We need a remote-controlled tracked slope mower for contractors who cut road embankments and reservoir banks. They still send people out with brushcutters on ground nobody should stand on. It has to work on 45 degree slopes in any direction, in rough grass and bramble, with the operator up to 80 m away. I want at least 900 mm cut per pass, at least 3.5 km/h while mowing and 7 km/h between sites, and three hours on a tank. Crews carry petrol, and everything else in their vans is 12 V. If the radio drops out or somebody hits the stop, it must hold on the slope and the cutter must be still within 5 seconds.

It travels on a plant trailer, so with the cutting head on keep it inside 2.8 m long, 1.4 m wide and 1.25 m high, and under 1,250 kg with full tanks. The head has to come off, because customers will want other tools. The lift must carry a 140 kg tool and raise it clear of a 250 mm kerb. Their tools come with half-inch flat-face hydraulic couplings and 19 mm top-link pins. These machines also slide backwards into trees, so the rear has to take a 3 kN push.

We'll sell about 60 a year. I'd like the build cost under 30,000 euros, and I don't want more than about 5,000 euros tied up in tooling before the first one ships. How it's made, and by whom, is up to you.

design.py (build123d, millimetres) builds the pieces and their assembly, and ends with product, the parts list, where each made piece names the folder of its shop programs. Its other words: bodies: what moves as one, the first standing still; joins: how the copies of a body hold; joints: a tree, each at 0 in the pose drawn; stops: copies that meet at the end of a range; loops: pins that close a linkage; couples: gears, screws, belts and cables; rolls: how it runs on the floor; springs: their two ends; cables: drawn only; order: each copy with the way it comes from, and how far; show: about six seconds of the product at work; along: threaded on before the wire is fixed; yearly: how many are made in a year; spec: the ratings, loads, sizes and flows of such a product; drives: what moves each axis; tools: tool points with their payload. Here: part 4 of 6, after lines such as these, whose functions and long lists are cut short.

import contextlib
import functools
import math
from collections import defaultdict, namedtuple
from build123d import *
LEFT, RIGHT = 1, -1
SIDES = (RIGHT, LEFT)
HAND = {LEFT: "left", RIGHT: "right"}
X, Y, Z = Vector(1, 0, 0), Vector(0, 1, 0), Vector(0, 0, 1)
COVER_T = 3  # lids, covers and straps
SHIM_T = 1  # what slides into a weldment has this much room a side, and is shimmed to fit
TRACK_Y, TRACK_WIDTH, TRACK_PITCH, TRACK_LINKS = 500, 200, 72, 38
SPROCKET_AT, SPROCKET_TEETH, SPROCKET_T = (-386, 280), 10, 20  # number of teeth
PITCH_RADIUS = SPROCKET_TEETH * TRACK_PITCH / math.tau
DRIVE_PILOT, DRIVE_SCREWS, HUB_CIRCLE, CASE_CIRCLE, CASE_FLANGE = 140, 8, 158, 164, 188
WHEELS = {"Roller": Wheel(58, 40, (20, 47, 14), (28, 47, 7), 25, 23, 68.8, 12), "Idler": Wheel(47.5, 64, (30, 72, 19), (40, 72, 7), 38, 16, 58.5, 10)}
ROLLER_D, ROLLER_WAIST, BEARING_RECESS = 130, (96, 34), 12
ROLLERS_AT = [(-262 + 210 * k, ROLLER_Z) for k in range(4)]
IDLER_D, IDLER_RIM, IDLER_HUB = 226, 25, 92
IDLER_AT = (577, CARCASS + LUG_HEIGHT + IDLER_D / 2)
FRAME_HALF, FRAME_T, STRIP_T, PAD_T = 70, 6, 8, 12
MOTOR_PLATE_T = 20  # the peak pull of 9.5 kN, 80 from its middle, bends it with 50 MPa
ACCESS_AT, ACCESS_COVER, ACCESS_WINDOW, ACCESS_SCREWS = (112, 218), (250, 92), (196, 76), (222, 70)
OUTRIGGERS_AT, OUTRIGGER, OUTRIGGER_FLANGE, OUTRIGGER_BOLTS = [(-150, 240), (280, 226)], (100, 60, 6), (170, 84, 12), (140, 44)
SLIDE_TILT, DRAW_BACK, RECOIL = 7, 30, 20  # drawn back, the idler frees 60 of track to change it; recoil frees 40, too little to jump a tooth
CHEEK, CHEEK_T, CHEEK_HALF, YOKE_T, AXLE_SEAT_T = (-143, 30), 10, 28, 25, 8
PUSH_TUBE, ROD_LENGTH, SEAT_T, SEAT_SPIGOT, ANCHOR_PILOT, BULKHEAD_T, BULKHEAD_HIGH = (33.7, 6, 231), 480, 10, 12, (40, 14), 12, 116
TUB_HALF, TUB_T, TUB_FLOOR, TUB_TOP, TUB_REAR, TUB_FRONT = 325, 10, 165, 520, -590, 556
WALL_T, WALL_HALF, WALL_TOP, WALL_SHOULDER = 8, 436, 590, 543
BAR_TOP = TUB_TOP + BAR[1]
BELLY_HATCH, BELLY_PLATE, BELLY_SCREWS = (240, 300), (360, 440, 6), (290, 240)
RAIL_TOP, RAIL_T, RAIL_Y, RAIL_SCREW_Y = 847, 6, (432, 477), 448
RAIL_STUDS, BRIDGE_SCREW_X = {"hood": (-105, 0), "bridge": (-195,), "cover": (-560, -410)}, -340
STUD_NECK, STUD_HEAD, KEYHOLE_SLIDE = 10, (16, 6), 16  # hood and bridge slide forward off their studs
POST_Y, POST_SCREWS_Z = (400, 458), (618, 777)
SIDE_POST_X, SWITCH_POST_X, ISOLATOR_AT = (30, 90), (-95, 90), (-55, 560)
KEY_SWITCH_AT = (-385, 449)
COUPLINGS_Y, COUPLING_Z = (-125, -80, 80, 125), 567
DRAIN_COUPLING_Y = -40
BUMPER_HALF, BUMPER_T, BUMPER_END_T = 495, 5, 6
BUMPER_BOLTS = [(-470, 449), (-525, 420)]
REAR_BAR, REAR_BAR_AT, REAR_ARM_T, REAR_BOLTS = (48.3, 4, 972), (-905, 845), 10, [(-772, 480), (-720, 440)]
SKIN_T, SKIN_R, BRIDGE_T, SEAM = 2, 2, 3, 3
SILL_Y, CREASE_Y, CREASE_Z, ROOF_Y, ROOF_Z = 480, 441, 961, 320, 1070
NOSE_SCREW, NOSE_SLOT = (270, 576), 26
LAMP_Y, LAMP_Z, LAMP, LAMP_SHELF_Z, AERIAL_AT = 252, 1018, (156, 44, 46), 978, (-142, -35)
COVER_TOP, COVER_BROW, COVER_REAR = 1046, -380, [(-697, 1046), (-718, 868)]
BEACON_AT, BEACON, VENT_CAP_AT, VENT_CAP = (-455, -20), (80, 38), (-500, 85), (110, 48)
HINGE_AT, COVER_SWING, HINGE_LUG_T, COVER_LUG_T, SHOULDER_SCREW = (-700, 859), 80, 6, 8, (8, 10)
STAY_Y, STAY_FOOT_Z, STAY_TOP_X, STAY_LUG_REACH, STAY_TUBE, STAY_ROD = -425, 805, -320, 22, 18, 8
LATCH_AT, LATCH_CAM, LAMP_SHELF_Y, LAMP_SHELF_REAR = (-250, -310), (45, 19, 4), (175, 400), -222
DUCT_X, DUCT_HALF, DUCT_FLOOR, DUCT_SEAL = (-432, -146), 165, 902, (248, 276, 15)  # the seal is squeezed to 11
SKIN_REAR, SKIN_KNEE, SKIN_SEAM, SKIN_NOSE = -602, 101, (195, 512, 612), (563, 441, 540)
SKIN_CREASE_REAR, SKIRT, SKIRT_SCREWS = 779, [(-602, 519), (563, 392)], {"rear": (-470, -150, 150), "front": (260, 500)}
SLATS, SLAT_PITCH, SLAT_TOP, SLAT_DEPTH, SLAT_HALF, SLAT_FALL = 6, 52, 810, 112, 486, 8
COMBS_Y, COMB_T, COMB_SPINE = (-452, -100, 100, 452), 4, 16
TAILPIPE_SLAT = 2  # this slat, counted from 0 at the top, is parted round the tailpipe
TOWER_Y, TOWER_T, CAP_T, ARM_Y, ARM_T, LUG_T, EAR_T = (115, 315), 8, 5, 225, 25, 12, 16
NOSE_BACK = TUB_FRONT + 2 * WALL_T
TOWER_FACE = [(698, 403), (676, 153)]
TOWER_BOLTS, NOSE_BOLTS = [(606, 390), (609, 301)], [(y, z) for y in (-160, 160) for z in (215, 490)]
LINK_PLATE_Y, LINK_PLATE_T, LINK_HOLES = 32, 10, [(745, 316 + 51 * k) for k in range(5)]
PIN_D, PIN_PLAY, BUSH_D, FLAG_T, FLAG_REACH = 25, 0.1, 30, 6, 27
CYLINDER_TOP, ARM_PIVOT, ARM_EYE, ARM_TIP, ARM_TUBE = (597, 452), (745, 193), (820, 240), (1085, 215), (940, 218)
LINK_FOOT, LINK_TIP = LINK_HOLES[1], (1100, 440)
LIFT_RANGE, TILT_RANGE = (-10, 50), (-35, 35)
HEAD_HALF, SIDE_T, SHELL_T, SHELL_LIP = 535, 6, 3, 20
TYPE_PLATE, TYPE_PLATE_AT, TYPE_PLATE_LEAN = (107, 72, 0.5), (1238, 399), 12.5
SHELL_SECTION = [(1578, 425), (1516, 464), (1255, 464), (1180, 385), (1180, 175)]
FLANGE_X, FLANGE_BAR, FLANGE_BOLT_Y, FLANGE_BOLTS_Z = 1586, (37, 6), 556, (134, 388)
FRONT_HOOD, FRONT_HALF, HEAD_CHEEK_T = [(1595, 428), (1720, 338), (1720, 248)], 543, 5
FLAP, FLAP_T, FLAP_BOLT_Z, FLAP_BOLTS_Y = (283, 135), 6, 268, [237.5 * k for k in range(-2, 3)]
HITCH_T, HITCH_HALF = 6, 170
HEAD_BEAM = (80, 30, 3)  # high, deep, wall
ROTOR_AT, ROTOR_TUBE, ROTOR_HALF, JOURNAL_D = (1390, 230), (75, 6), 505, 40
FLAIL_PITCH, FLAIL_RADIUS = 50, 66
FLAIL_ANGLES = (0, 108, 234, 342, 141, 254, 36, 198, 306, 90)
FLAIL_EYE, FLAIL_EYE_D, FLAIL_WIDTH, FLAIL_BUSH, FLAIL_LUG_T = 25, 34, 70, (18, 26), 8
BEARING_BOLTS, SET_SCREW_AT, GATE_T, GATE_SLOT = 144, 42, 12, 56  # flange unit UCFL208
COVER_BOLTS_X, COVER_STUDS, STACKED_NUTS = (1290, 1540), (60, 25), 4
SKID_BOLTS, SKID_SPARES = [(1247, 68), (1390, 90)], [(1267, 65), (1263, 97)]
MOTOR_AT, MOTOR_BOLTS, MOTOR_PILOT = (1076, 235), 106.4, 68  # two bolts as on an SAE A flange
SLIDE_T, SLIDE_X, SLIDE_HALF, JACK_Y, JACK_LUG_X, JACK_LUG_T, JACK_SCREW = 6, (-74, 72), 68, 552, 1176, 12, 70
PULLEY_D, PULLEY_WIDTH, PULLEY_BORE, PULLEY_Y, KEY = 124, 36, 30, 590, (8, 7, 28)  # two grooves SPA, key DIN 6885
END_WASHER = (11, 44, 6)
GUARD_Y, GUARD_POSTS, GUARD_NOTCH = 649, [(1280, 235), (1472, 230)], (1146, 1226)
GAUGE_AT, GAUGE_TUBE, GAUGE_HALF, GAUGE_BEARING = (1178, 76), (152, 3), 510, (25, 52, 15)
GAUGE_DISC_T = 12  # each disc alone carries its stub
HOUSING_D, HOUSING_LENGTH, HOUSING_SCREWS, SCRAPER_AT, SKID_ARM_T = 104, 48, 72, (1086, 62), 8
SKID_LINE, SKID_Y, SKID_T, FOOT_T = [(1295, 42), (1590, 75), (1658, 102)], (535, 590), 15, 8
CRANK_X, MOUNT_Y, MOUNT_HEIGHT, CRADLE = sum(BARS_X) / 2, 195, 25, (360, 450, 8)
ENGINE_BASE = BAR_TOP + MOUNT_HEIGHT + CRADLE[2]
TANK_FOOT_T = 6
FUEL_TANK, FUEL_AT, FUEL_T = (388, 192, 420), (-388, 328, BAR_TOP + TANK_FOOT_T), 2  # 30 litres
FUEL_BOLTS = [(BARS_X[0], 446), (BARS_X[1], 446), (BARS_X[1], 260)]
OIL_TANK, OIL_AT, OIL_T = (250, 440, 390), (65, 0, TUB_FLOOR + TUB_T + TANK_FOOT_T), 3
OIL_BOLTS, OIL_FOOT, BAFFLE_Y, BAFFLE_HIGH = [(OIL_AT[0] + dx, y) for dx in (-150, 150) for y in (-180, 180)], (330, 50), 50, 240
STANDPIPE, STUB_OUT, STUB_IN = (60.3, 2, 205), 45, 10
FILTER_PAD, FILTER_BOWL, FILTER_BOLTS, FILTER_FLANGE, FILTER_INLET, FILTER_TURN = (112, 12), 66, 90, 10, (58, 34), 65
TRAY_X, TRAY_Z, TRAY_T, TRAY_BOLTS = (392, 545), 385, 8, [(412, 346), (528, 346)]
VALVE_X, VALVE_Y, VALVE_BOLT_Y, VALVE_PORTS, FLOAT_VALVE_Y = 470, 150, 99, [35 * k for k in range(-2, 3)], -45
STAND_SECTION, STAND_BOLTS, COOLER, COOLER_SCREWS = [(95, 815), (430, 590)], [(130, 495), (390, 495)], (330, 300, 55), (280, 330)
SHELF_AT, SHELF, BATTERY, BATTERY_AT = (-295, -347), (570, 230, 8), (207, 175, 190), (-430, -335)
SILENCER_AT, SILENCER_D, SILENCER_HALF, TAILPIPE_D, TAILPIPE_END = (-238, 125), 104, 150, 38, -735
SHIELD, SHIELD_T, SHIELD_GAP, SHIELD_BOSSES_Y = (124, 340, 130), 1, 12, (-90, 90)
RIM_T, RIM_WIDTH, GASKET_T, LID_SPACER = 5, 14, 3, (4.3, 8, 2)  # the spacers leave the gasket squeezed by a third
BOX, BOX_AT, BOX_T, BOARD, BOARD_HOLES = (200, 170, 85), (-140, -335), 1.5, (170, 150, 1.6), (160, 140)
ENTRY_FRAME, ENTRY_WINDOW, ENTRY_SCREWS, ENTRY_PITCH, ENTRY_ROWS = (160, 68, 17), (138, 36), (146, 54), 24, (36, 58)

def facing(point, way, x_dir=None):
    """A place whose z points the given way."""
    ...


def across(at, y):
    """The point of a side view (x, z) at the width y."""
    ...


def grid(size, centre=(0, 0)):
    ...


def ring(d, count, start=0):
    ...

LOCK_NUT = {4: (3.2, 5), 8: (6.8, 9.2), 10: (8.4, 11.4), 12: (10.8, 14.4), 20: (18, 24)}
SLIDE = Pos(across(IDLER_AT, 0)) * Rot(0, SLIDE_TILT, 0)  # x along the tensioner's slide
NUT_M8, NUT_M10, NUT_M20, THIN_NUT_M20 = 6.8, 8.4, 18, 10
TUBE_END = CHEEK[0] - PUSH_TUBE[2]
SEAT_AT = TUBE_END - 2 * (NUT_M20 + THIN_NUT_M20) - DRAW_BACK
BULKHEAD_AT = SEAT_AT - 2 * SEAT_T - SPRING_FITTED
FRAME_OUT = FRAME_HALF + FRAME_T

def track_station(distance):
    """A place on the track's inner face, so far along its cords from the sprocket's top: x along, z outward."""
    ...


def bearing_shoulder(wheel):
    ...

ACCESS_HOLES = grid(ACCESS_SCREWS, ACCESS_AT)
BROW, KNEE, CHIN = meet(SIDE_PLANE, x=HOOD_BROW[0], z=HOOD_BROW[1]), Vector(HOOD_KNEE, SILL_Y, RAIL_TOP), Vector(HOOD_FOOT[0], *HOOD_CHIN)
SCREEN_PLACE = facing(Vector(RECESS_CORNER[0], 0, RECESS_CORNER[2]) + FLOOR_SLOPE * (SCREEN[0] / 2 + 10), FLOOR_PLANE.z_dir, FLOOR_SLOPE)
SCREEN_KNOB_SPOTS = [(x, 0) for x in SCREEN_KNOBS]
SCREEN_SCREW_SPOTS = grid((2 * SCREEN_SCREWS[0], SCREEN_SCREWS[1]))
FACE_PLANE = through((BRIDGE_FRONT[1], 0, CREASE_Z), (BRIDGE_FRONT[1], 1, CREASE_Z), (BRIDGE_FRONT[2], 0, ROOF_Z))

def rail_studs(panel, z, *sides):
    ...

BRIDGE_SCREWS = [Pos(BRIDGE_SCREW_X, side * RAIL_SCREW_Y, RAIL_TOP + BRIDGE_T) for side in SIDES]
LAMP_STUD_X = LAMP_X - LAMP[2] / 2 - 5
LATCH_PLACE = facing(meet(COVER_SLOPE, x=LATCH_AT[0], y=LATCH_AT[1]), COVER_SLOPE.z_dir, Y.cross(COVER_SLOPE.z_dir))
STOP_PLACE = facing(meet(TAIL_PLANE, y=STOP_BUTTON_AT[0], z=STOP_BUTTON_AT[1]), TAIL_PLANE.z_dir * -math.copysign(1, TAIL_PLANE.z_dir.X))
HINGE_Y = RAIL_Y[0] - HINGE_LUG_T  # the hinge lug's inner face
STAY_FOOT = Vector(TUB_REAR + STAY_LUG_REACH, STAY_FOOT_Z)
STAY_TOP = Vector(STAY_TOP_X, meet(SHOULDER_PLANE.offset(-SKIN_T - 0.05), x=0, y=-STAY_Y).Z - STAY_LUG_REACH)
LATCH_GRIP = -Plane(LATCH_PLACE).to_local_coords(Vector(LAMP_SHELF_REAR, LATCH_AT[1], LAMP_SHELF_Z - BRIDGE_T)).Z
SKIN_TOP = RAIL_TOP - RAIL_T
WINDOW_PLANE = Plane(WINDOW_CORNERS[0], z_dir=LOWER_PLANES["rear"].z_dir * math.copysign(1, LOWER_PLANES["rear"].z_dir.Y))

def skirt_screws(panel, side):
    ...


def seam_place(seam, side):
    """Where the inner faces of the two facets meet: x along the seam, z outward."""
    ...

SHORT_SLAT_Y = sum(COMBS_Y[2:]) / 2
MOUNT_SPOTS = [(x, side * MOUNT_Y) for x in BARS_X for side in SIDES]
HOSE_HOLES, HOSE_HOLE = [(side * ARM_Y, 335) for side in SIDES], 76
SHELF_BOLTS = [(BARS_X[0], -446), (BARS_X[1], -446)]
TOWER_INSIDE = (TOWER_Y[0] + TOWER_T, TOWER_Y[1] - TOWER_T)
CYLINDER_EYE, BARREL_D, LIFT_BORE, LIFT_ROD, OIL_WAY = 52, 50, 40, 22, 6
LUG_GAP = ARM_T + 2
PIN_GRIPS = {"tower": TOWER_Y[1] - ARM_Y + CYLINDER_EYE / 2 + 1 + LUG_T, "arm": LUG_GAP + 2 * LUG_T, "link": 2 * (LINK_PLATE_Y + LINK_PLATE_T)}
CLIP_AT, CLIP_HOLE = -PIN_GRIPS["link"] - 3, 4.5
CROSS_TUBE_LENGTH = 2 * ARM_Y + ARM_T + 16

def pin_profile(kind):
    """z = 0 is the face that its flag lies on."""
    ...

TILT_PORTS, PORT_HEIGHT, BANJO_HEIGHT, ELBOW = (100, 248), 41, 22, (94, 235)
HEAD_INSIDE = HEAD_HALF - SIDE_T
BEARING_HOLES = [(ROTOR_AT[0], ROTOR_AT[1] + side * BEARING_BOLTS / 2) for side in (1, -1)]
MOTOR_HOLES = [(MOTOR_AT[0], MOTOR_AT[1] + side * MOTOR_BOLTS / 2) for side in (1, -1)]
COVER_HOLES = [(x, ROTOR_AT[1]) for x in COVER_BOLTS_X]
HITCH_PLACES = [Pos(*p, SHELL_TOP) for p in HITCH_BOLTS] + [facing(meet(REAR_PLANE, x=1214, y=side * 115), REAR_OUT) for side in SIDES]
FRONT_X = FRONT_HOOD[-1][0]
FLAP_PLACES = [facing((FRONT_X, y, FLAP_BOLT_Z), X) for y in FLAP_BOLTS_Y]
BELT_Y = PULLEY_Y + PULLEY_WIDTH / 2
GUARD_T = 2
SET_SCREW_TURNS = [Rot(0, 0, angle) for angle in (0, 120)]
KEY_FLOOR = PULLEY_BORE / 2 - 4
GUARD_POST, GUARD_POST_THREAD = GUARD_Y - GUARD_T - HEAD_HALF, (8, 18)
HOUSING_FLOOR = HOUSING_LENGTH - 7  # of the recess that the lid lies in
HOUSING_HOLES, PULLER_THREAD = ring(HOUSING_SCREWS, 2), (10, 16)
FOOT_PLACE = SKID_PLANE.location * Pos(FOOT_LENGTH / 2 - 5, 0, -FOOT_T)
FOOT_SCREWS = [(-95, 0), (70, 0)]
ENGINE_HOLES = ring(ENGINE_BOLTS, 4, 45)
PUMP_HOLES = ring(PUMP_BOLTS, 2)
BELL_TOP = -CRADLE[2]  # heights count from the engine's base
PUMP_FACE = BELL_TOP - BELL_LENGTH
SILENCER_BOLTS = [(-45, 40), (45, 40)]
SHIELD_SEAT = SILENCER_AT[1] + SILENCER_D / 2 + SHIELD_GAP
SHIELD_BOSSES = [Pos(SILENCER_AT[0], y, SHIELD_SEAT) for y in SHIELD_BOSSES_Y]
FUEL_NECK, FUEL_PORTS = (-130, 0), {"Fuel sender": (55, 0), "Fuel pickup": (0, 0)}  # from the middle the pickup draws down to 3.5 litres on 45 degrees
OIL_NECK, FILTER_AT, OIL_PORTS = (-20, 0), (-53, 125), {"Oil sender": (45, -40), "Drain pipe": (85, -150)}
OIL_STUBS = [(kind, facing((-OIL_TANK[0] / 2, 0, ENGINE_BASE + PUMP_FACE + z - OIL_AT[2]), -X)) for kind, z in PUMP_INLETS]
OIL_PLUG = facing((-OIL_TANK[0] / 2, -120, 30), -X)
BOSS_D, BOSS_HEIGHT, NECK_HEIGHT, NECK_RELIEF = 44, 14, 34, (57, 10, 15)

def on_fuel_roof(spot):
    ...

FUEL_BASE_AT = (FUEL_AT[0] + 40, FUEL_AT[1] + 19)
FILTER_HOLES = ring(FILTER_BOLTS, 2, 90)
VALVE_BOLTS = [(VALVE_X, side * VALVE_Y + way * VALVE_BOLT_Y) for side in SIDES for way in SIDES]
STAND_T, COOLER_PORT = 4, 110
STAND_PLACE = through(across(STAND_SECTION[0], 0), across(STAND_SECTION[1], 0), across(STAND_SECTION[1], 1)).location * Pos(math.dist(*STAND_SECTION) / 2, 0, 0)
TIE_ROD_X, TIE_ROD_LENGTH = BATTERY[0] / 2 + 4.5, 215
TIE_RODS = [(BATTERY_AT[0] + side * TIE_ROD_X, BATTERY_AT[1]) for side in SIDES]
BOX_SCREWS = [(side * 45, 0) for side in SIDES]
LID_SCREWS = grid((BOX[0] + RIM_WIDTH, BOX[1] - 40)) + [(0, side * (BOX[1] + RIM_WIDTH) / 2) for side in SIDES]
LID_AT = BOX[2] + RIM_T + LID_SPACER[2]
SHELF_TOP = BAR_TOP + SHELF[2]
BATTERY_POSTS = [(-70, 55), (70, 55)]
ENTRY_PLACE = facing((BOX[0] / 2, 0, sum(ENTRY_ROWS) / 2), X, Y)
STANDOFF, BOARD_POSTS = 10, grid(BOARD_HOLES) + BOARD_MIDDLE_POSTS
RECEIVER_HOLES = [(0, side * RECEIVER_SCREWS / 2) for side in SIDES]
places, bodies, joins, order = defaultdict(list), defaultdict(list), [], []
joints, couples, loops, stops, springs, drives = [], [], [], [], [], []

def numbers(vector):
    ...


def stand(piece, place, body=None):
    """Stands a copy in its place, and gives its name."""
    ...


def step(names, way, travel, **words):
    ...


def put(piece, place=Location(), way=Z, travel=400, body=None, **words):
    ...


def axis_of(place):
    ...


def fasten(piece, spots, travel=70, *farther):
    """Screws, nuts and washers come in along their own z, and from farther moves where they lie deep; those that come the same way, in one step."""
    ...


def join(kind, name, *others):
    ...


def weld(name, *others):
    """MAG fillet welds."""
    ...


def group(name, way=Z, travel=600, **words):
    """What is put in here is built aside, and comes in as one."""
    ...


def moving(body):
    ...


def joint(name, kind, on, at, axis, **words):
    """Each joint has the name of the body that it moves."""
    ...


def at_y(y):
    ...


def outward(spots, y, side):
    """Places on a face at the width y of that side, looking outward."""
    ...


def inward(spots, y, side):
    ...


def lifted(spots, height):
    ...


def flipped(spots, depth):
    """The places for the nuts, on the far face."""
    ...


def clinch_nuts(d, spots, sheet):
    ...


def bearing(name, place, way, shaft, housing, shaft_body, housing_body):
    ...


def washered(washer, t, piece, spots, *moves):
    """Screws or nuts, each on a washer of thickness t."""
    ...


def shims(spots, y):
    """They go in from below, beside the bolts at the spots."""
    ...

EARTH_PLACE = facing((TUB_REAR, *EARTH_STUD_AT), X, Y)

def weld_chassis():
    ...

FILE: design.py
def build_wheel(kind, place, body):
    """A roller or idler with its axle, bearings, seals and caps."""
    ends, sizes = [place, place * Rot(180, 0, 0)], WHEELS[kind]
    seats, caps = lifted(ends, bearing_shoulder(sizes)), lifted(ends, sizes.half - BEARING_RECESS)
    wheel = rim = put("Idler hub" if kind == "Idler" else kind, place, body=body)
    if kind == "Idler":
        rim = weld(put("Idler disc", place * Pos(0, 0, -IDLER_RIM / 2), Y, 80, body), wheel)
    inner = bearing(f"{kind} bearing", seats[0], axis_of(ends[0]), None, wheel, None, body)
    axle_name = join("press", put(f"{kind} axle", place, axis_of(ends[1]), 160), inner)
    bearing(f"{kind} bearing", seats[1], axis_of(ends[1]), axle_name, wheel, None, body)
    with moving(body):
        for seal in fasten(f"{kind} seal", lifted(caps, 1), 30):
            join("press", seal, wheel)
    fasten(f"{kind} cap", caps, 30)
    return rim


def build_track_unit(side):
    hand, out, middle = HAND[side], Y * side, side * TRACK_Y
    offset = lambda dy: at_y(middle + side * dy)
    slide = at_y(middle) * SLIDE
    ahead = Plane(slide).x_dir
    along = lambda s: slide * facing((s, 0, 0), -X, Z)  # z points rearward
    with group(f"{hand} track frame"):
        plate = put("Motor plate", offset(-FRAME_HALF - MOTOR_PLATE_T / 2))
        for at in OUTRIGGERS_AT:
            tube = weld(put("Outrigger", inward([at], TRACK_Y - FRAME_HALF - MOTOR_PLATE_T, side)[0], -out, 100), plate)
            weld(put("Outrigger flange", outward([at], TUB_HALF, side)[0], -out, 100), tube)
        weld(put("Fork guide", offset(CHEEK_T / 2 - FRAME_HALF) * SLIDE, out, 100), plate)
        bulkhead = weld(put("Spring bulkhead", along(BULKHEAD_AT), out, 200), plate)
        with group(f"{hand} track guard", out, 250):
            guard = put(f"Track guard {hand}", at_y(middle))
            weld(put("Fork guide", offset(FRAME_HALF - CHEEK_T / 2) * SLIDE, -out, 200), guard)
            for piece, t in (("Roller strip", STRIP_T), ("Rear pad", PAD_T), ("Nose pad", PAD_T)):
                weld(put(piece, offset(FRAME_OUT + t / 2), out, 100), guard)
        weld(guard, plate, bulkhead)

    track, centre = f"{hand} track", across(SPROCKET_AT, middle)
    hub_place = facing(centre, out, axis_of(track_station(0)))
    case, hub = stand("Final drive case", facing(centre, out, X)), stand("Final drive hub", hub_place, track)
    step([case, hub], out, 420)
    fasten("Cap screw M10x35", [facing(centre, out, X) * facing((*p, -FRAME_HALF - MOTOR_PLATE_T), -Z) for p in ring(CASE_CIRCLE, DRIVE_SCREWS, 22.5)])
    with moving(track):
        sprocket = put("Sprocket", hub_place * Pos(0, 0, -SPROCKET_T / 2), out, 150)
        fasten("Cap screw M8x35", [hub_place * Pos(*p, SPROCKET_T / 2) for p in ring(HUB_CIRCLE, DRIVE_SCREWS)], 130)
    joint(track, "hinge", "frame", centre, Y)
    # 19 cm3 x 25 at an efficiency of 0.8: 850 N m at 140 bar and 1090 at 180, of which 45 degrees take 490. The pump's 45 litres
    # a minute give 4 km/h, and 8 km/h at 9.5 cm3 and half the torque; the low range's torque stands with the high range's speed
    drives.append({"joint": track, "by": [case, hub], "rated": 850, "peak": 1090, "speed": round(math.degrees(8000 / 3.6 / PITCH_RADIUS)), "brake": True})

    fork, idler = f"{hand} tensioner", f"{hand} idler"
    # The spring is captive on its rod, so that setting the track leaves its preload as it is. Behind the access cover the rod
    # is turned by its two collar nuts, into or out of the fork's weld nut, and locked there by a thin nut
    with moving(fork), group(f"{hand} tensioner", ahead, 750):
        rod_end, anchor_face = BULKHEAD_AT - ANCHOR_PILOT[1] - LOCK_NUT[20][1] - 3, BULKHEAD_AT + SEAT_T + SEAT_SPIGOT
        put("Tension rod", along(rod_end))
        stop_nut = put("Nut M20", along(anchor_face + RECOIL + NUT_M20), -ahead, 130)
        put("Thin nut M20", along(anchor_face + RECOIL + NUT_M20 + THIN_NUT_M20), ahead, 400)
        anchor = put("Spring anchor", along(BULKHEAD_AT) * Rot(180, 0, 0), -ahead, 80, "frame")
        end_nut = put("Lock nut M20", along(BULKHEAD_AT - ANCHOR_PILOT[1]), -ahead, 40)
        spring = put("Recoil spring", along(SEAT_AT - SEAT_T), ahead, 450, "frame")
        for piece, s in (("Spring seat", SEAT_AT), ("Nut M20", SEAT_AT + NUT_M20), ("Thin nut M20", SEAT_AT + NUT_M20 + THIN_NUT_M20), ("Thin nut M20", TUBE_END - NUT_M20)):
            put(piece, along(s), ahead, 170)
        with group(f"{hand} fork", ahead, 80):
            yoke = put("Fork yoke", along(CHEEK[0] + YOKE_T))
            tube = weld(put("Push tube", along(CHEEK[0]), -ahead, 40), yoke)
            weld(put("Weld nut M20", along(TUBE_END), -ahead, 40), tube)
            cheek_places = [slide * facing((0, way * (FRAME_HALF - CHEEK_T - 0.5), 0), Y * way, X) for way in SIDES]
            for place in cheek_places:
                cheek = weld(put("Fork cheek", place, axis_of(place), 60), yoke)
                weld(put("Axle seat", place, ahead, 120), cheek)
        with group(f"{hand} idler", ahead, 300):
            wheels = {idler: build_wheel("Idler", facing(across(IDLER_AT, middle), Y), idler)}
        fasten("Sunk screw M10x35", lifted(cheek_places, CHEEK_T - 0.2))
    joint(fork, "slide", "frame", across(IDLER_AT, middle), ahead, range=[-RECOIL, 0])
    joint(idler, "hinge", fork, across(IDLER_AT, middle), Y)
    stops.extend([{"joint": fork, "at": 0, "between": [end_nut, anchor]}, {"joint": fork, "at": -RECOIL, "between": [stop_nut, anchor]}])
    springs.append({"copy": spring, "from": [fork, numbers(along(SEAT_AT - SEAT_T).position)], "to": ["frame", numbers(along(BULKHEAD_AT + SEAT_T).position)]})

    for k, at in enumerate(ROLLERS_AT):
        roller = f"{hand} roller {k + 1}"
        with group(roller, -Z, 200):
            wheels[roller] = build_wheel("Roller", facing(across(at, middle), Y), roller)
        joint(roller, "hinge", "frame", across(at, middle), Y)
    for way in SIDES:
        shims(ROLLERS_AT, middle + way * (FRAME_HALF - SHIM_T / 2))
    seats = outward(ROLLERS_AT[:1], TRACK_Y + FRAME_OUT + PAD_T, side) + outward(ROLLERS_AT[1:], TRACK_Y + FRAME_OUT + STRIP_T, side)
    washered("Large washer M12", 3, "Bolt M12x40", seats)
    fasten("Bolt M12x40", inward(ROLLERS_AT, TRACK_Y - FRAME_HALF - MOTOR_PLATE_T, side))
    put("Access cover", outward([ACCESS_AT], TRACK_Y + FRAME_OUT, side)[0], out, 60)
    fasten("Bolt M6x10", outward(ACCESS_HOLES, TRACK_Y + FRAME_OUT + COVER_T, side))
    # an endless band: it is laid on from the side with the idler drawn back, and runs round with the sprocket
    belt = put("Rubber track", at_y(middle), in_place="wound")
    couples.extend({"follows": name, "drive": track, "between": [wheel, sprocket], "belt": belt} for name, wheel in wheels.items())


def flag_pin(kind, at, y, side, flag_way=-Z):
    """A pin with its welded flag, and the screw that keeps it; the top link's pins also take an R-clip."""
    place = facing(across(at, y), Y * side, flag_way)
    with group(f"flag pin {len(places['Pin flag']) + 1}", Y * side, PIN_GRIPS[kind] + 20):
        name = put(f"{kind.capitalize()} pin", place)
        weld(put("Pin flag", place, Y * side, 30), name)
    fasten("Bolt M8x16", [place * Pos(FLAG_REACH, 0, FLAG_T)], 30)
    if kind == "arm":
        fasten("Grease nipple", [place * Pos(0, 0, pin_profile(kind)[0][1])], 30)
    if kind == "link":
        join("clamp", put("R-clip", place * Pos(0, 0, CLIP_AT), -flag_way, 50), name)


def build_nose():
    with group("nose", X, 300):
        back = put("Nose back", Pos(NOSE_BACK, 0, 0))
        for nut in fasten("Weld nut", [facing((NOSE_BACK, y, z), X) for y, z in NOSE_BOLTS]):
            weld(nut, back)
        for side in SIDES:
            weld(put("Link plate", at_y(side * (LINK_PLATE_Y + LINK_PLATE_T / 2)), X), back)
        for side in SIDES:
            for way in SIDES:
                weld(put("Cylinder lug", at_y(side * ARM_Y + way * (CYLINDER_EYE / 2 + 1 + LUG_T / 2)), X), back)
            inner = weld(put("Tower inner wall", at_y(side * (TOWER_Y[0] + TOWER_T / 2)), X), back)
            cap = weld(put("Tower cap", at_y(side * sum(TOWER_INSIDE) / 2), (X + Z).normalized()), inner)
            up = (across(TOWER_FACE[0], 0) - across(TOWER_FACE[1], 0)).normalized()
            face_place = facing(across(TOWER_FACE[1], side * sum(TOWER_INSIDE) / 2) - Y.cross(up) * (TOWER_T / 2), Y.cross(up) * side, Y * side)
            face = weld(put("Tower face", face_place, Y * side), inner)
            weld(put("Tower outer wall", at_y(side * (TOWER_Y[1] - TOWER_T / 2)), Y * side), cap, face)
            for way in SIDES:
                weld(put("Pivot lug", at_y(side * ARM_Y + way * (LUG_GAP + LUG_T) / 2), X), face)
    fasten("Bolt M12x30", [facing((TUB_FRONT, y, z), -X) for y, z in NOSE_BOLTS])
    for grommet in fasten("Hose grommet", [facing((TUB_FRONT, y, z), -X) for y, z in HOSE_HOLES]):
        join("press", grommet, "Front wall-1")
    for side in SIDES:
        put("Nose shim", at_y(side * (TOWER_INSIDE[1] - SHIM_T / 2)), -Z, 260)
        washered("Washer M16", 3, "Bolt M16x30", outward(TOWER_BOLTS, TOWER_Y[1], side), 40)


def aimed(foot, tip, y):
    """The places of a cylinder's barrel and rod."""
    way = (across(tip, 0) - across(foot, 0)).normalized()
    return way, [facing(across(p, y), way, way.cross(Y)) for p in (foot, tip)]


def build_lift():
    for side in SIDES:
        barrel, rod = f"{HAND[side]} lift barrel", f"{HAND[side]} lift rod"
        way, (barrel_place, rod_place) = aimed(CYLINDER_TOP, ARM_EYE, side * ARM_Y)
        parts = [stand("Lift barrel", barrel_place, barrel), stand("Lift rod", rod_place, rod)]
        step(parts, way, 0, path=[numbers(way * 30), [240, 0, -160]])
        flag_pin("tower", CYLINDER_TOP, side * TOWER_Y[1], side)
        joint(barrel, "hinge", "frame", barrel_place.position, -Y)
        joint(rod, "slide", barrel, rod_place.position, way)
        loops.append({"between": [rod, "lift"], "at": numbers(rod_place.position), "axis": numbers(Y)})
    with moving("lift"), group("lift frame", (3 * X - Z).normalized(), 300):
        tube = put("Cross tube", facing(across(ARM_TUBE, -CROSS_TUBE_LENGTH / 2), Y))
        arms = [weld(put("Lift arm", at_y(side * ARM_Y), Y * side, 60), tube) for side in SIDES]
        for side, arm in zip(SIDES, arms):
            for bush in fasten("Arm bush", outward([ARM_PIVOT, ARM_EYE, ARM_TIP], ARM_Y, side)):
                join("press", bush, arm)
            join("press", put("Tube plug", outward([ARM_TUBE], CROSS_TUBE_LENGTH / 2, side)[0], Y * side, 30), tube)
    joint("lift", "hinge", "frame", across(ARM_PIVOT, 0), -Y, range=list(LIFT_RANGE))
    # two rod sides of 876 mm2 on a lever of 68 at least: 1430 N m at 120 bar, 2140 at 180; 3 litres a minute give 20 degrees a second
    drives.append({"joint": "lift", "by": parts, "rated": 1430, "peak": 2140, "speed": 20, "brake": True})
    stops.extend({"joint": "lift", "at": end, "between": parts[::-1]} for end in LIFT_RANGE)
    for side in SIDES:
        flag_pin("arm", ARM_PIVOT, side * (ARM_Y + PIN_GRIPS["arm"] / 2), side)
        with moving(f"{HAND[side]} lift rod"):
            flag_pin("arm", ARM_EYE, side * (ARM_Y + PIN_GRIPS["arm"] / 2), side, -way)


def build_top_link():
    way, (barrel_place, rod_place) = aimed(LINK_FOOT, LINK_TIP, 0)
    parts = [stand("Tilt barrel", barrel_place, "top link"), stand("Tilt rod", rod_place, "tilt")]
    step(parts, Z, 400)
    flag_pin("link", LINK_FOOT, PIN_GRIPS["link"] / 2, LEFT)
    with moving("head"):
        flag_pin("link", LINK_TIP, PIN_GRIPS["link"] / 2, LEFT)
    with moving("top link"):
        put("Tilt valve", barrel_place, way.cross(Y), 200)
        fasten("Banjo bolt", [barrel_place * facing((PORT_HEIGHT + BANJO_HEIGHT, 0, z), X) for z in TILT_PORTS])
    joint("top link", "hinge", "frame", barrel_place.position, -Y)
    joint("tilt", "slide", "top link", rod_place.position, way, range=list(TILT_RANGE))
    loops.append({"between": ["tilt", "head"], "at": numbers(rod_place.position), "axis": numbers(Y)})
    # rod side 1348 mm2 at 120 and 180 bar, and 3 litres a minute; its check valve holds it in place of a brake
    drives.append({"joint": "tilt", "by": parts, "rated": 16000, "peak": 24000, "speed": 40, "brake": True})
    stops.extend({"joint": "tilt", "at": end, "between": parts[::-1]} for end in TILT_RANGE)


def build_rotor():
    angles = [angle + 180 for angle in reversed(FLAIL_ANGLES)] + list(FLAIL_ANGLES)
    stations = [facing(across(ROTOR_AT, FLAIL_PITCH * (k + 0.5 - len(FLAIL_ANGLES))), -Y, X) * Rot(0, 0, angle) for k, angle in enumerate(angles)]
    grip = FLAIL_BUSH[1] / 2 + FLAIL_LUG_T
    tube = put("Rotor tube", facing(across(ROTOR_AT, -ROTOR_HALF), Y))
    for side in SIDES:
        weld(put("Drive stub" if side == LEFT else "Rotor stub", outward([ROTOR_AT], ROTOR_HALF, side)[0], Y * side, 80), tube)
    for station in stations:
        lugs = [weld(stand("Flail lug", station * Pos(0, 0, way * (grip - FLAIL_LUG_T / 2))), tube) for way in SIDES]
        step(lugs, Plane(station).x_dir, 80)
    pins = [station * Pos(FLAIL_RADIUS, 0, 0) for station in stations]
    for k, place in enumerate(pins):
        flail = f"flail {k + 1}"
        with group(flail, Plane(place).x_dir, 120):
            put("Flail", place, body=flail)
            put("Flail bush", place, Y, 50)
        seat = place if place.position.Y > 0 else place * Rot(180, 0, 0)  # each bolt draws out toward the middle, away from the side plates
        fasten("Bolt M12x60", lifted([seat], grip), 64)
        fasten("Lock nut M12", flipped([seat], grip), 22)
        joint(flail, "hinge", "rotor", place.position, -Y, slack=True)


def mount_pulley(at, key_y):
    """On a shaft whose keyseat looks forward."""
    place = facing(across(at, BELT_Y), Y, X)
    put("Key", facing(across(at, key_y) + X * KEY_FLOOR, X, Y), X, 20)
    pulley = put("Pulley", place, Y, 60)
    fasten("End washer", lifted([place], PULLEY_WIDTH / 2))
    fasten("Lock washer", lifted([place], PULLEY_WIDTH / 2 + END_WASHER[2]))
    fasten("Bolt M10x30", lifted([place], PULLEY_WIDTH / 2 + END_WASHER[2] + 2.5))
    return pulley


def build_head():
    shell, (x, z) = put("Head shell"), SHELL_SECTION[-1]
    beam = weld(put("Head beam", facing((x - HEAD_BEAM[1] / 2, -HEAD_INSIDE, z + HEAD_BEAM[0] / 2), Y, Z), -X, 100), shell)
    for side in SIDES:
        plate = weld(put(f"Head side {HAND[side]}", at_y(side * (HEAD_HALF - SIDE_T / 2)), Y * side, 80), shell, beam)
        weld(put("Flange bar", flange_place(side, -1), Y * side, 60), plate)
        for way in SIDES:
            weld(put("Head lug", at_y(side * ARM_Y + way * (LUG_GAP + LUG_T) / 2), -X, 200), shell, beam)
    jack = facing((JACK_LUG_X, JACK_Y, MOTOR_AT[1]), X, Y)
    weld(put("Jack lug", jack, Y, 40), plate)
    label = outward([TYPE_PLATE_AT], HEAD_HALF, RIGHT)[0] * Rot(0, 0, TYPE_PLATE_LEAN)
    join("glue", put("Type plate", label, -Y, 20), "Head side right-1")
    for length, place in zip(COVER_STUDS, inward(COVER_HOLES, HEAD_INSIDE, RIGHT)):  # the bearing cover's studs
        fasten(f"Bolt M8x{length}", [place])
    with group("hitch", Z, 150):
        hitch = put("Hitch plate")
        for side in SIDES:
            weld(put("Hitch ear", at_y(side * (LINK_PLATE_Y + LINK_PLATE_T / 2)), Z, 150), hitch)
    washered("Washer M12", 2.5, "Bolt M12x30", lifted(HITCH_PLACES, HITCH_T))
    fasten("Lock nut M12", flipped(HITCH_PLACES, SHELL_T), 30)

    with group("rotor", -Z, 400):
        with moving("rotor"):
            build_rotor()
        for side in SIDES:
            with group(f"{HAND[side]} gate", Y * side, 150):
                gate = put("Bearing gate", at_y(side * (HEAD_INSIDE - GATE_T / 2)))
                weld(put("Gate filler", at_y(side * (HEAD_HALF - SIDE_T / 2)), Y * side, 30), gate)
    for side in SIDES:
        place = facing(across(ROTOR_AT, side * HEAD_HALF), Y * side, Z)
        step([stand("Flange bearing housing", place), stand("Flange bearing insert", place * Pos(0, 0, 2), "rotor")], Y * side, 120)
        with moving("rotor"):
            fasten("Set screw M8x8", [place * turn * facing((JOURNAL_D / 2 + 8 - 0.01, 0, SET_SCREW_AT + 2), X) for turn in SET_SCREW_TURNS], 200)
        washered("Washer M14", 2.5, "Bolt M14x35", outward(BEARING_HOLES, HEAD_HALF + 15, side))
    joint("rotor", "hinge", "head", across(ROTOR_AT, 0), -Y)
    put("Bearing cover", way=-Y, travel=100)
    rear, front = outward(COVER_HOLES, HEAD_HALF + GUARD_T, RIGHT)
    for k in range(STACKED_NUTS):
        fasten("Nut M8", lifted([rear], k * NUT_M8))
    fasten("Lock nut M8", lifted([rear], STACKED_NUTS * NUT_M8))
    washered("Washer M8", 1.6, "Lock nut M8", [front])

    flange = across(MOTOR_AT, HEAD_INSIDE)
    motor = [stand("Rotor motor", facing(flange, Y, Z)), stand("Rotor motor shaft", facing(flange, Y, X), "rotor motor")]
    step(motor, -Y, 0, path=[[0, -100, 0], [-250, 0, 0]])
    put("Motor slide", way=Y, travel=130)
    washered("Washer M10", 2, "Bolt M10x25", outward(MOTOR_HOLES, HEAD_HALF + SLIDE_T, LEFT))
    with group("jack screw", X, JACK_SCREW - 20):
        put(f"Bolt M10x{JACK_SCREW}", jack * Pos(0, 0, MOTOR_AT[0] + SLIDE_X[1] + JACK_SCREW - JACK_LUG_X))
        put("Nut M10", jack * Pos(0, 0, JACK_LUG_T), -X, 60)
    with moving("rotor motor"):
        driving = mount_pulley(MOTOR_AT, BELT_Y - 0.5)
    with moving("rotor"):
        driven = mount_pulley(ROTOR_AT, BELT_Y - 0.5)
    # an endless belt: it is laid on with the motor slid forward, and the jack screw then tightens it
    belt = put("V-belt", at_y(BELT_Y), in_place="wound")
    joint("rotor motor", "hinge", "head", flange, -Y)
    couples.append({"follows": "rotor", "drive": "rotor motor", "between": [driven, driving], "belt": belt})
    drives.append({"joint": "rotor motor", "by": motor, "rated": 36, "peak": 41, "speed": 18000, "brake": True})
    fasten("Guard post", outward(GUARD_POSTS, HEAD_HALF + GUARD_POST / 2, LEFT), 120)
    fasten("Bolt M8x20", inward(GUARD_POSTS, HEAD_INSIDE, LEFT), 24)

    with moving("gauge roller"), group("gauge roller", -Z, 200):
        tube = put("Gauge tube", facing(across(GAUGE_AT, -GAUGE_HALF), Y))
        journals = {}
        for side in SIDES:
            disc = weld(put("Gauge disc", outward([GAUGE_AT], GAUGE_HALF - GAUGE_DISC_T - 5, side)[0], Y * side, 40), tube)
            journals[side] = weld(put("Gauge stub", outward([GAUGE_AT], GAUGE_HALF, side)[0], Y * side, 60), disc)
    joint("gauge roller", "hinge", "head", across(GAUGE_AT, 0), Y)
    for side in SIDES:
        foot_place = at_y(side * sum(SKID_Y) / 2) * FOOT_PLACE
        with group(f"{HAND[side]} skid", Y * side, 120):
            arm = put("Skid arm", at_y(side * (HEAD_HALF + SKID_ARM_T / 2)))
            weld(put("Skid foot", foot_place, -Z, 60), arm)
            put("Skid", foot_place, -Z, 100)
            fasten("Sunk screw M8x25", [foot_place * facing((*p, 0.2 - SKID_T), -Z) for p in FOOT_SCREWS])
        put("Lock nut M12", inward(SKID_BOLTS[:1], HEAD_INSIDE, side)[0], -Z, 100)
        fasten("Bolt M12x30", outward(SKID_BOLTS[:1], HEAD_HALF + SKID_ARM_T, side))
        fasten("Bolt M12x25", outward(SKID_BOLTS[1:], HEAD_HALF + SKID_ARM_T, side))
        place = facing(across(GAUGE_AT, side * (HEAD_HALF + SKID_ARM_T)), Y * side, Z)
        housing = put("Gauge housing", place, Y * side, 80)
        bearing("Gauge bearing", place * Pos(0, 0, HOUSING_FLOOR - GAUGE_BEARING[2]), Y * side, journals[side], housing, "gauge roller", None)
        put("Housing lid", place * Pos(0, 0, HOUSING_FLOOR), Y * side, 30)
        fasten("Button screw M6x50", [place * Pos(*p, HOUSING_FLOOR + COVER_T) for p in HOUSING_HOLES])
    put("Scraper", facing(across(SCRAPER_AT, 0), Y), -X, 150)
    fasten("Bolt M10x25", [p for side in SIDES for p in outward([SCRAPER_AT], HEAD_HALF + SKID_ARM_T, side)])
    put("Belt guard", way=Y, travel=130)
    fasten("Bolt M8x16", outward(GUARD_POSTS, GUARD_Y, LEFT))

    with group("front hood", (X + Z).normalized(), 200):
        hood = put("Head hood")
        for side in SIDES:
            cheek = weld(put("Head cheek", at_y(side * (FRONT_HALF + HEAD_CHEEK_T / 2)), Y * side, 60), hood)
            weld(put("Flange bar", flange_place(side, 1), -X, 60), cheek)
    for side in SIDES:
        bolts = [facing((FLANGE_X + FLANGE_BAR[1], side * FLANGE_BOLT_Y, z), X, Z) for z in FLANGE_BOLTS_Z]
        fasten("Large washer M10", bolts, 5, Y * side * 150)
        fasten("Bolt M10x30", lifted(bolts, 2.5), 31, Y * side * 150)
        fasten("Lock nut M10", flipped(bolts, 2 * FLANGE_BAR[1]), 20, Y * side * 150)
    put("Rubber flap", Pos(FRONT_X, 0, 0), X, 50)
    put("Flap strip", way=X, travel=50)
    fasten("Bolt M8x30", flipped(FLAP_PLACES, SHELL_T), 35)
    washered("Washer M8", 1.6, "Lock nut M8", lifted(FLAP_PLACES, FLAP_T + COVER_T))


def flange_place(side, way):
    return Pos(FLANGE_X + way * FLANGE_BAR[1] / 2, side * FLANGE_BOLT_Y, 0) * Rot(0, 0, 0 if side == LEFT else 180)


def fit_tank(wall, neck, ports):
    """ports: what screws into a boss, the boss's place and the wall that it is welded to."""
    weld(put("Filler neck", neck, travel=40), wall)
    for _, place, host in ports:
        weld(put("Tank boss", place, axis_of(place), 40), host)
    put("Filler cap", neck * Pos(0, 0, NECK_HEIGHT), travel=40)
    for piece, place, _ in ports:
        put(piece, place * Pos(0, 0, BOSS_HEIGHT), axis_of(place), 450)


OIL_ROOF = Pos(OIL_AT) * Pos(0, 0, OIL_TANK[2])
FILTER_PLACE = OIL_ROOF * Pos(*FILTER_AT, FILTER_PAD[1]) * Rot(0, 0, FILTER_TURN)


def build_hydraulics():
    base = Pos(OIL_AT)
    with group("oil tank", Z, 700):
        tub = put("Oil tank tub", base)
        weld(put("Oil baffle", base * at_y(BAFFLE_Y), travel=420), tub)
        for kind, place in OIL_STUBS:
            weld(put(kind, base * place * Pos(0, 0, -STUB_IN), -X, 40), tub)
        lid = weld(put("Oil tank lid", base, X, 280), tub)
        for side in SIDES:
            weld(put("Oil tank foot", base * Pos(0, side * OIL_BOLTS[1][1], -TANK_FOOT_T), -Z, 40), lid)
        pipe = weld(put("Standpipe", OIL_ROOF * Pos(*OIL_NECK), travel=40), lid)
        weld(put("Filter pad", FILTER_PLACE * Pos(0, 0, -FILTER_PAD[1]), travel=40), lid)
        fit_tank(pipe, OIL_ROOF * Pos(*OIL_NECK, STANDPIPE[2]), [(piece, OIL_ROOF * Pos(*p), lid) for piece, p in OIL_PORTS.items()] + [("Drain plug", base * OIL_PLUG, tub)])
        put("Return filter", FILTER_PLACE, travel=300)
        fasten("Cap screw M8x20", [FILTER_PLACE * Pos(*p, FILTER_FLANGE) for p in FILTER_HOLES], 100)
    fasten("Bolt M8x16", [Pos(*p, OIL_AT[2]) for p in OIL_BOLTS])
    put("Valve tray", travel=600)
    for side in SIDES:
        shims(TRAY_BOLTS, side * (TUB_HALF - TUB_T - SHIM_T / 2))
        washered("Washer M8", 1.6, "Bolt M8x20", outward(TRAY_BOLTS, TUB_HALF, side), 30)
    for piece, side in (("Work valve", LEFT), ("Rotor valve", RIGHT)):
        put(piece, Pos(VALVE_X, side * VALVE_Y, TRAY_Z), travel=600)
    fasten("Cap screw M8x20", [Pos(*p, TRAY_Z + 12) for p in VALVE_BOLTS])
    fasten("Quick coupling", [facing((TUB_FRONT + WALL_T, y, COUPLING_Z), X, Y) for y in COUPLINGS_Y], 60)
    fasten("Bulkhead nut", [facing((TUB_FRONT, y, COUPLING_Z), -X, Y) for y in COUPLINGS_Y], 60)
    drain = facing((TUB_FRONT + WALL_T, DRAIN_COUPLING_Y, COUPLING_Z), X, Z)
    fasten("Drain coupling", [drain], 60)
    fasten("Drain coupling nut", flipped([drain], WALL_T), 60)
    with group("cooler", Z, 600):
        frame = put("Cooler stand")
        clinch_nuts(6, [p for side in SIDES for p in inward(STAND_BOLTS, TUB_HALF - TUB_T - STAND_T, side)], frame)
        clinch_nuts(6, flipped([STAND_PLACE * Pos(*p) for p in grid(COOLER_SCREWS)], STAND_T), frame)
        put("Oil cooler", STAND_PLACE, axis_of(STAND_PLACE), 150)
        fasten("Bolt M6x12", [STAND_PLACE * Pos(*p, 3) for p in grid(COOLER_SCREWS)])
    fasten("Bolt M6x20", [p for side in SIDES for p in outward(STAND_BOLTS, TUB_HALF, side)], 30)


FUEL_PLACE = facing((FUEL_AT[0], FUEL_AT[1] - FUEL_TANK[1] / 2, FUEL_AT[2] + FUEL_TANK[2] / 2), Y, X)
ENGINE_PLACE, BOX_PLACE = Pos(CRANK_X, 0, ENGINE_BASE), Pos(*BOX_AT, SHELF_TOP)


def build_fuel_tank():
    with group("fuel tank", path=[[0, -60, 0], [0, 0, 600]]):
        tub = put("Fuel tank tub", FUEL_PLACE)
        lid = weld(put("Fuel tank lid", FUEL_PLACE, Y, 250), tub)
        weld(put("Fuel tank base", Pos(*FUEL_BASE_AT, BAR_TOP), -Z, 40), lid)
        neck = FUEL_PLACE * on_fuel_roof(FUEL_NECK)
        weld(put("Spill rim", Pos(neck.position), travel=40), lid)
        fit_tank(lid, neck, [(piece, FUEL_PLACE * on_fuel_roof(p), lid) for piece, p in FUEL_PORTS.items()])
    fasten("Bolt M10x25", [Pos(*p, FUEL_AT[2]) for p in FUEL_BOLTS])


def build_power_unit():
    with group("power unit", Z, 800):
        engine = [stand("Engine", ENGINE_PLACE), stand("Engine shaft", ENGINE_PLACE, "engine")]
        step(engine, Z, 0)
        put("Shaft coupling", ENGINE_PLACE, -Z, 60, "engine")
        with group("cradle", -Z, 120):
            put("Engine cradle", ENGINE_PLACE * Pos(0, 0, BELL_TOP))
            step([stand("Rubber mount", Pos(*p, BAR_TOP)) for p in MOUNT_SPOTS], -Z, 40)
            fasten("Lock nut M10", [Pos(*p, ENGINE_BASE) for p in MOUNT_SPOTS])
        put("Bell housing", ENGINE_PLACE, -Z, 120)
        fasten("Bolt M10x45", [ENGINE_PLACE * facing((*p, BELL_TOP - 14), -Z) for p in ENGINE_HOLES])
        pump = ENGINE_PLACE * Pos(0, 0, PUMP_FACE)
        step([stand("Pump stack", pump), stand("Pump shaft", pump, "engine")], -Z, 80)
        fasten("Bolt M10x30", [pump * facing((*p, -14), -Z) for p in PUMP_HOLES], 40)
    washered("Washer M10", 2, "Bolt M10x30", [facing((*p, TUB_TOP), -Z) for p in MOUNT_SPOTS], 400)
    put("Silencer", ENGINE_PLACE, -X, 300)
    fasten("Bolt M8x20", [ENGINE_PLACE * facing((-176, y, z), -X) for y, z in SILENCER_BOLTS], 300)
    put("Heat shield", ENGINE_PLACE * Pos(SILENCER_AT[0], 0, SHIELD_SEAT))
    washered("Washer M6", 1.6, "Bolt M6x12", lifted([ENGINE_PLACE * boss for boss in SHIELD_BOSSES], SHIELD_T))
    put("Belly guard", Pos(CRANK_X, 0, TUB_FLOOR - BELLY_PLATE[2]), -Z, 60)
    fasten("Bolt M8x16", [facing((*p, TUB_FLOOR - BELLY_PLATE[2]), -Z) for p in grid(BELLY_SCREWS, (CRANK_X, 0))])
    joint("engine", "hinge", "frame", ENGINE_PLACE.position, Z)
    drives.append({"joint": "engine", "by": engine, "rated": 55, "peak": 60, "speed": 21600})  # 20.8 kW at 3600 rpm

def build_electrics():
    with group("electrics", path=[[0, 0, 12], [0, -300, 0]]):
        put("Battery shelf", Pos(*SHELF_AT, BAR_TOP))
        fasten("Tie rod", [Pos(*p, BAR_TOP + TIE_ROD_LENGTH) for p in TIE_RODS], 20)
        battery = put("Battery", Pos(*BATTERY_AT, SHELF_TOP))
        join("clamp", put("Terminal fuse", Pos(*BATTERY_AT, SHELF_TOP) * Pos(*BATTERY_POSTS[1], BATTERY[2]), travel=40), battery)
        put("Battery strap", Pos(*BATTERY_AT, SHELF_TOP))
        fasten("Lock nut M8", [Pos(*p, SHELF_TOP + BATTERY[2] + COVER_T) for p in TIE_RODS])
        with group("control box", travel=150):
            box, rim = put("Control box", BOX_PLACE), BOX_PLACE * Pos(0, 0, BOX[2] + RIM_T)
            weld(put("Box rim", BOX_PLACE * Pos(0, 0, BOX[2]), travel=30), box)
            for standoff in fasten("Standoff", [BOX_PLACE * Pos(*p) for p in BOARD_POSTS]):
                join("press", standoff, box)
            screws = [BOX_PLACE * ENTRY_PLACE * Pos(*p) for p in grid(ENTRY_SCREWS)]
            clinch_nuts(4, flipped(screws, BOX_T), box)
            put("Cable entry", BOX_PLACE * ENTRY_PLACE, X, 40)
            fasten("Button screw M4x25", lifted(screws, ENTRY_FRAME[2]))
        fasten("Sealing washer", [BOX_PLACE * Pos(*p, BOX_T) for p in BOX_SCREWS], 120)
        fasten("Button screw M6x10", [BOX_PLACE * Pos(*p, BOX_T + 1) for p in BOX_SCREWS], 120)
        put("Control board", BOX_PLACE * Pos(0, 0, STANDOFF), travel=120)
        fasten("Button screw M3x6", [BOX_PLACE * Pos(*p, STANDOFF + BOARD[2]) for p in BOARD_POSTS])
        put("Box gasket", rim, travel=30)
        fasten("Lid spacer", [rim * Pos(*p) for p in LID_SCREWS])
        top = BOX_PLACE * Pos(0, 0, LID_AT + COVER_T)
        with group("box lid", Z, 60):
            lid = put("Box lid", top * Pos(0, 0, -COVER_T))
            for stud in fasten("Stud M4x12", [top * Pos(*p, -COVER_T) for p in RECEIVER_HOLES]):
                join("press", stud, lid)
            put("Radio receiver", top, travel=60)
            fasten("Lock nut M4", [top * Pos(*p, 4) for p in RECEIVER_HOLES])
        fasten("Button screw M4x10", [top * Pos(*p) for p in LID_SCREWS])
    fasten("Bolt M10x25", [Pos(*p, SHELF_TOP) for p in SHELF_BOLTS])
    for piece, place, t in (("Isolator", outward([ISOLATOR_AT], RAIL_Y[0] + 1 + RAIL_T, LEFT)[0], RAIL_T),
                            ("Key switch", facing((TUB_FRONT + WALL_T, *KEY_SWITCH_AT), X, Z), WALL_T)):
        fasten(piece, [place], 80)
        fasten("Panel nut", flipped([place], t), 50, Z * 700 if piece == "Isolator" else Y * -150)
    fasten("Earth lug", [EARTH_PLACE], 25, Y * 120, Z * 200)
    fasten("Lock nut M8", lifted([EARTH_PLACE], 2.5), 25, Y * 120, Z * 200)


def build_bumper():
    with group("bumper", -X, 300):
        beam = put("Bumper beam")
        for side in SIDES:
            weld(put("Bumper arm", at_y(side * (TUB_HALF + SHIM_T + WALL_T / 2)), X, 200), beam)
            weld(put("Bumper end", at_y(side * (BUMPER_HALF - BUMPER_END_T / 2)), Y * side, 60), beam)
            weld(put("Bumper ear", at_y(side * (TUB_HALF + SHIM_T + WALL_T / 2)), -X, 100), beam)
    for side in SIDES:
        shims(BUMPER_BOLTS, side * (TUB_HALF + SHIM_T / 2))
        washered("Washer M12", 2.5, "Bolt M12x40", outward(BUMPER_BOLTS, TUB_HALF + SHIM_T + WALL_T, side), 45)
        fasten("Lock nut M12", inward(BUMPER_BOLTS, TUB_HALF - TUB_T, side), 60, X * -40, Z * 700)


def build_side_panels():
    for side in SIDES:
        for panel in RAIL_STUDS:
            fasten("Bridge stud" if panel == "bridge" else "Hood stud", [Pos(p) for p in rail_studs(panel, RAIL_TOP, side)])
        fasten("Cap screw M6x12", [facing(p, -Z) for panel in RAIL_STUDS for p in rail_studs(panel, SKIN_TOP, side)], 24, Y * side * 200)
        with group(f"{HAND[side]} side panel", path=[[0, 0, -7], [0, side * 150, 0]]):  # it is lifted over the heads of the screws in the rail
            strip_on = lambda seam, *skins: weld(put(f"{seam} seam strip", seam_place(seam, side), -Y * side, 80), *skins)
            rear = put(f"Rear skin {HAND[side]}")
            strip_on("Rear", rear)
            upright = strip_on("Upright", rear)
            strip_on("Front", weld(put(f"Front skin {HAND[side]}", way=Y * side, travel=120), upright))
            if side == LEFT:
                join("press", put("Window trim", WINDOW_PLANE.location, WINDOW_PLANE.z_dir, 30), rear)
        fasten("Bolt M6x10", [p for panel in SKIRT_SCREWS for p in skirt_screws(panel, side)], 60)


def build_bridge():
    with group("light bridge", path=[[KEYHOLE_SLIDE, 0, 0], [0, 0, 300]]):
        band = put("Bridge band")
        face = weld(put("Bridge face", FACE_PLANE.location, X, 100), band)
        for side in SIDES:
            weld(put("Lamp shelf", Pos(0, 0, LAMP_SHELF_Z - BRIDGE_T / 2) * Rot(0 if side == LEFT else 180, 0, 0), -X, 200), face)
            foot = Pos(LAMP_STUD_X, side * LAMP_Y, LAMP_SHELF_Z)
            step([stand("Lamp housing", foot), stand("Lamp lens", foot)], Z, 0, path=[[0, 0, 17], [-200, 0, 0]])
            fasten("Lock nut M8", flipped([foot], BRIDGE_T), 30)
        put("Aerial", Pos(*AERIAL_AT, ROOF_Z), travel=40)
        fasten("Nut M6", flipped([Pos(*AERIAL_AT, ROOF_Z)], BRIDGE_T), 20, X * -100)
    washered("Washer M6", 1.6, "Bolt M6x10", BRIDGE_SCREWS, 30, X * -60, Z * 300)


def build_cover():
    """It swings up for the daily checks of dipstick, air cleaner and battery."""
    foot, top = tuple(STAY_FOOT)[:2], tuple(STAY_TOP)[:2]
    stay_face = STAY_Y + HINGE_LUG_T
    way, (rod_place, tube_place) = aimed(foot, top, stay_face + SHOULDER_SCREW[1] / 2)
    with moving("cover"), group("rear cover", turn={"at": numbers(across(HINGE_AT, 0)), "axis": numbers(-Y), "angle": 45}, path=[[0, 0, 500]]):
        roof = put("Cover roof")
        flanks = [weld(put(f"Cover side {HAND[side]}", way=Y * side, travel=150), roof) for side in SIDES]
        for side in SIDES:
            weld(put("Cover lug", at_y(side * (HINGE_Y - SHOULDER_SCREW[1] / 2)), X, 60), roof)
        weld(put("Stay lug", Pos(across(top, STAY_Y + HINGE_LUG_T / 2)) * Rot(0, 90, 0), -Z, 150), flanks[0])
        duct = weld(put("Air duct", way=-Z, travel=200), roof)
        weld(put("Duct front", path=[[20, 0, 0], [0, 0, -20], [200, 0, -150]]), duct)
        join("glue", put("Duct seal", facing((CRANK_X, 0, DUCT_FLOOR), -Z), -Z, 40), duct)
        for piece, place, nut in (("Stop button", STOP_PLACE, "Panel nut"), ("Beacon", Pos(*BEACON_AT, COVER_TOP), "Panel nut"), ("Vent cap", Pos(*VENT_CAP_AT, COVER_TOP), "Vent nut")):
            fasten(piece, [place], 80)
            fasten(nut, flipped([place], SKIN_T))
        latch = [stand("Latch housing", LATCH_PLACE), stand("Latch spindle", LATCH_PLACE, "latch")]
        step(latch, axis_of(LATCH_PLACE), 90)
        fasten("Panel nut", flipped([LATCH_PLACE], SKIN_T), 90)
        stay = [stand("Stay tube", tube_place, "stay tube"), stand("Stay rod", rod_place, "stay rod")]
        step(stay, Y, 0, path=[[0, 20, 0], [0, 0, -200]])
        fasten("Shoulder screw", [facing(across(top, stay_face), Y)], 40, Z * -200)
    fasten("Shoulder screw", [p for side in SIDES for p in inward([HINGE_AT], HINGE_Y, side)], 40, Z * -20, X * -100)
    fasten("Shoulder screw", [facing(across(foot, stay_face), Y)], 40, X * -200)
    with moving("latch"):
        put("Latch cam", LATCH_PLACE, path=[numbers(axis_of(LATCH_PLACE) * -60), [600, 0, 0]])
        fasten("Bolt M6x10", flipped([LATCH_PLACE], LATCH_GRIP + LATCH_CAM[2]), 50, X * 600)
    joint("latch", "hinge", "cover", LATCH_PLACE.position, -axis_of(LATCH_PLACE), range=[0, 90], holds_by=latch)
    # 250 N on a lever of 110 about balance the shut cover, and hold it once it is open
    joint("cover", "hinge", "frame", across(HINGE_AT, 0), -Y, range=[0, COVER_SWING], after={"latch": 90}, holds_by=stay)
    joint("stay rod", "hinge", "frame", rod_place.position, -Y)
    joint("stay tube", "slide", "stay rod", tube_place.position, way)
    loops.append({"between": ["stay tube", "cover"], "at": numbers(tube_place.position), "axis": numbers(Y)})
    stops.extend([{"joint": "cover", "at": 0, "between": [flanks[0], "Rail right-1"]}, {"joint": "cover", "at": COVER_SWING, "between": stay}])


def build_hood():
    """Two screws hold it; under it lie the oil filler, the filter and the valves."""
    with group("front hood of the carrier", path=[[KEYHOLE_SLIDE, 0, 0], [0, 0, 30], [60, 0, 0], [0, 0, 300]]):
        halves = [put(f"Hood half {HAND[side]}", way=Y * side) for side in SIDES]
        weld(*halves)
        tray = weld(put("Intake tray", way=-Z), *halves)
        clinch_nuts(6, flipped([SCREEN_PLACE * Pos(*p) for p in SCREEN_KNOB_SPOTS], SKIN_T), tray)
        clinch_nuts(4, flipped([SCREEN_PLACE * Pos(*p) for p in SCREEN_SCREW_SPOTS], SKIN_T), tray)
        put("Intake mesh", SCREEN_PLACE, axis_of(SCREEN_PLACE), 100)
        put("Intake frame", SCREEN_PLACE * Pos(0, 0, 1), axis_of(SCREEN_PLACE), 100)
        fasten("Button screw M4x10", [SCREEN_PLACE * Pos(*p, 1 + SKIN_T) for p in SCREEN_SCREW_SPOTS])
        washered("Washer M6", 1.6, "Star knob", [SCREEN_PLACE * Pos(*p, 1 + SKIN_T) for p in SCREEN_KNOB_SPOTS])
    fasten("Nose screw", [facing((CHIN.X, side * NOSE_SCREW[0], NOSE_SCREW[1]), X) for side in SIDES])


def build_grille():
    with group("grille", -X, 200):
        posts = [Pos(TUB_REAR - RAIL_T, side * sum(POST_Y) / 2, 0) for side in SIDES]
        slats = [Pos(SKIN_REAR - 0.2, 0, SLAT_TOP - SLAT_PITCH * k) for k in range(SLATS)]
        first = put("Slat", slats[0])
        combs = [weld(put("Slat comb", Pos(SKIN_REAR, y, 0), X, 150), first) for y in COMBS_Y]
        for place, comb in zip(posts, combs[::3]):
            weld(put("Grille post", place, X, 60), comb)
        for place in slats[1:TAILPIPE_SLAT] + slats[TAILPIPE_SLAT + 1:]:
            weld(put("Slat", place, -X, 150), *combs)
        for side, pair in zip(SIDES, (combs[:2], combs[2:])):
            weld(put("Short slat", slats[TAILPIPE_SLAT] * at_y(side * SHORT_SLAT_Y), -X, 150), *pair)
    fasten("Cap screw M6x12", [p * facing((-RAIL_T, 0, z), -X) for p in posts for z in POST_SCREWS_Z], 130)


def build_rear_guard():
    """It keeps trees from the grille, cover, tailpipe and stop button, and comes off before the grille."""
    ear = TUB_HALF + SHIM_T + WALL_T  # the outer face of the bumper's ears
    with group("rear guard", -X, 250):
        bar = put("Rear guard bar", facing(across(REAR_BAR_AT, -REAR_BAR[2] / 2), Y))
        for side in SIDES:
            weld(put("Rear guard arm", at_y(side * (ear + SHIM_T + REAR_ARM_T / 2)), Y * side, 170), bar)
    for side in SIDES:
        shims(REAR_BOLTS, side * (ear + SHIM_T / 2))
        washered("Washer M12", 2.5, "Bolt M12x40", outward(REAR_BOLTS, ear + SHIM_T + REAR_ARM_T, side), 45)
        fasten("Lock nut M12", inward(REAR_BOLTS, ear - WALL_T, side), 60)


weld_chassis()
build_bumper()
build_nose()
build_lift()
build_hydraulics()
build_fuel_tank()
build_electrics()
build_side_panels()  # before the tracks, which would bar a driver from the skirts' bolts and the nose's
for side in SIDES:
    with group(f"{HAND[side]} track unit", Y * side, 400):
        build_track_unit(side)
    for at in OUTRIGGERS_AT:  # by way of the engine's bay, which is still empty
        fasten("Bolt M12x25", inward(grid(OUTRIGGER_BOLTS, at), TUB_HALF - TUB_T, side), 40, X * (-190 - at[0]), -Y * side * 150, X * (CRANK_X + 190), Z * 900)
build_power_unit()
build_bridge()
build_cover()
build_hood()
build_grille()
build_rear_guard()
joint("head", "hinge", "lift", across(ARM_TIP, 0), -Y)
with moving("head"):
    with group("flail head", X, 400):
        build_head()
    for side in SIDES:
        flag_pin("arm", ARM_TIP, side * (ARM_Y + PIN_GRIPS["arm"] / 2), side)
build_top_link()


# ---------------------------------------------------------------- pieces

BLACK, RED, BLUE, YELLOW, GREY, ZINC = "#15171a paint", "#e8452b paint", "#10406e paint", "#f2b300 paint", "#c9c6c0 paint", "zinc steel"
S235, S355, DC01, C45 = "mild steel S235", "structural steel S355", "steel DC01", "steel C45"
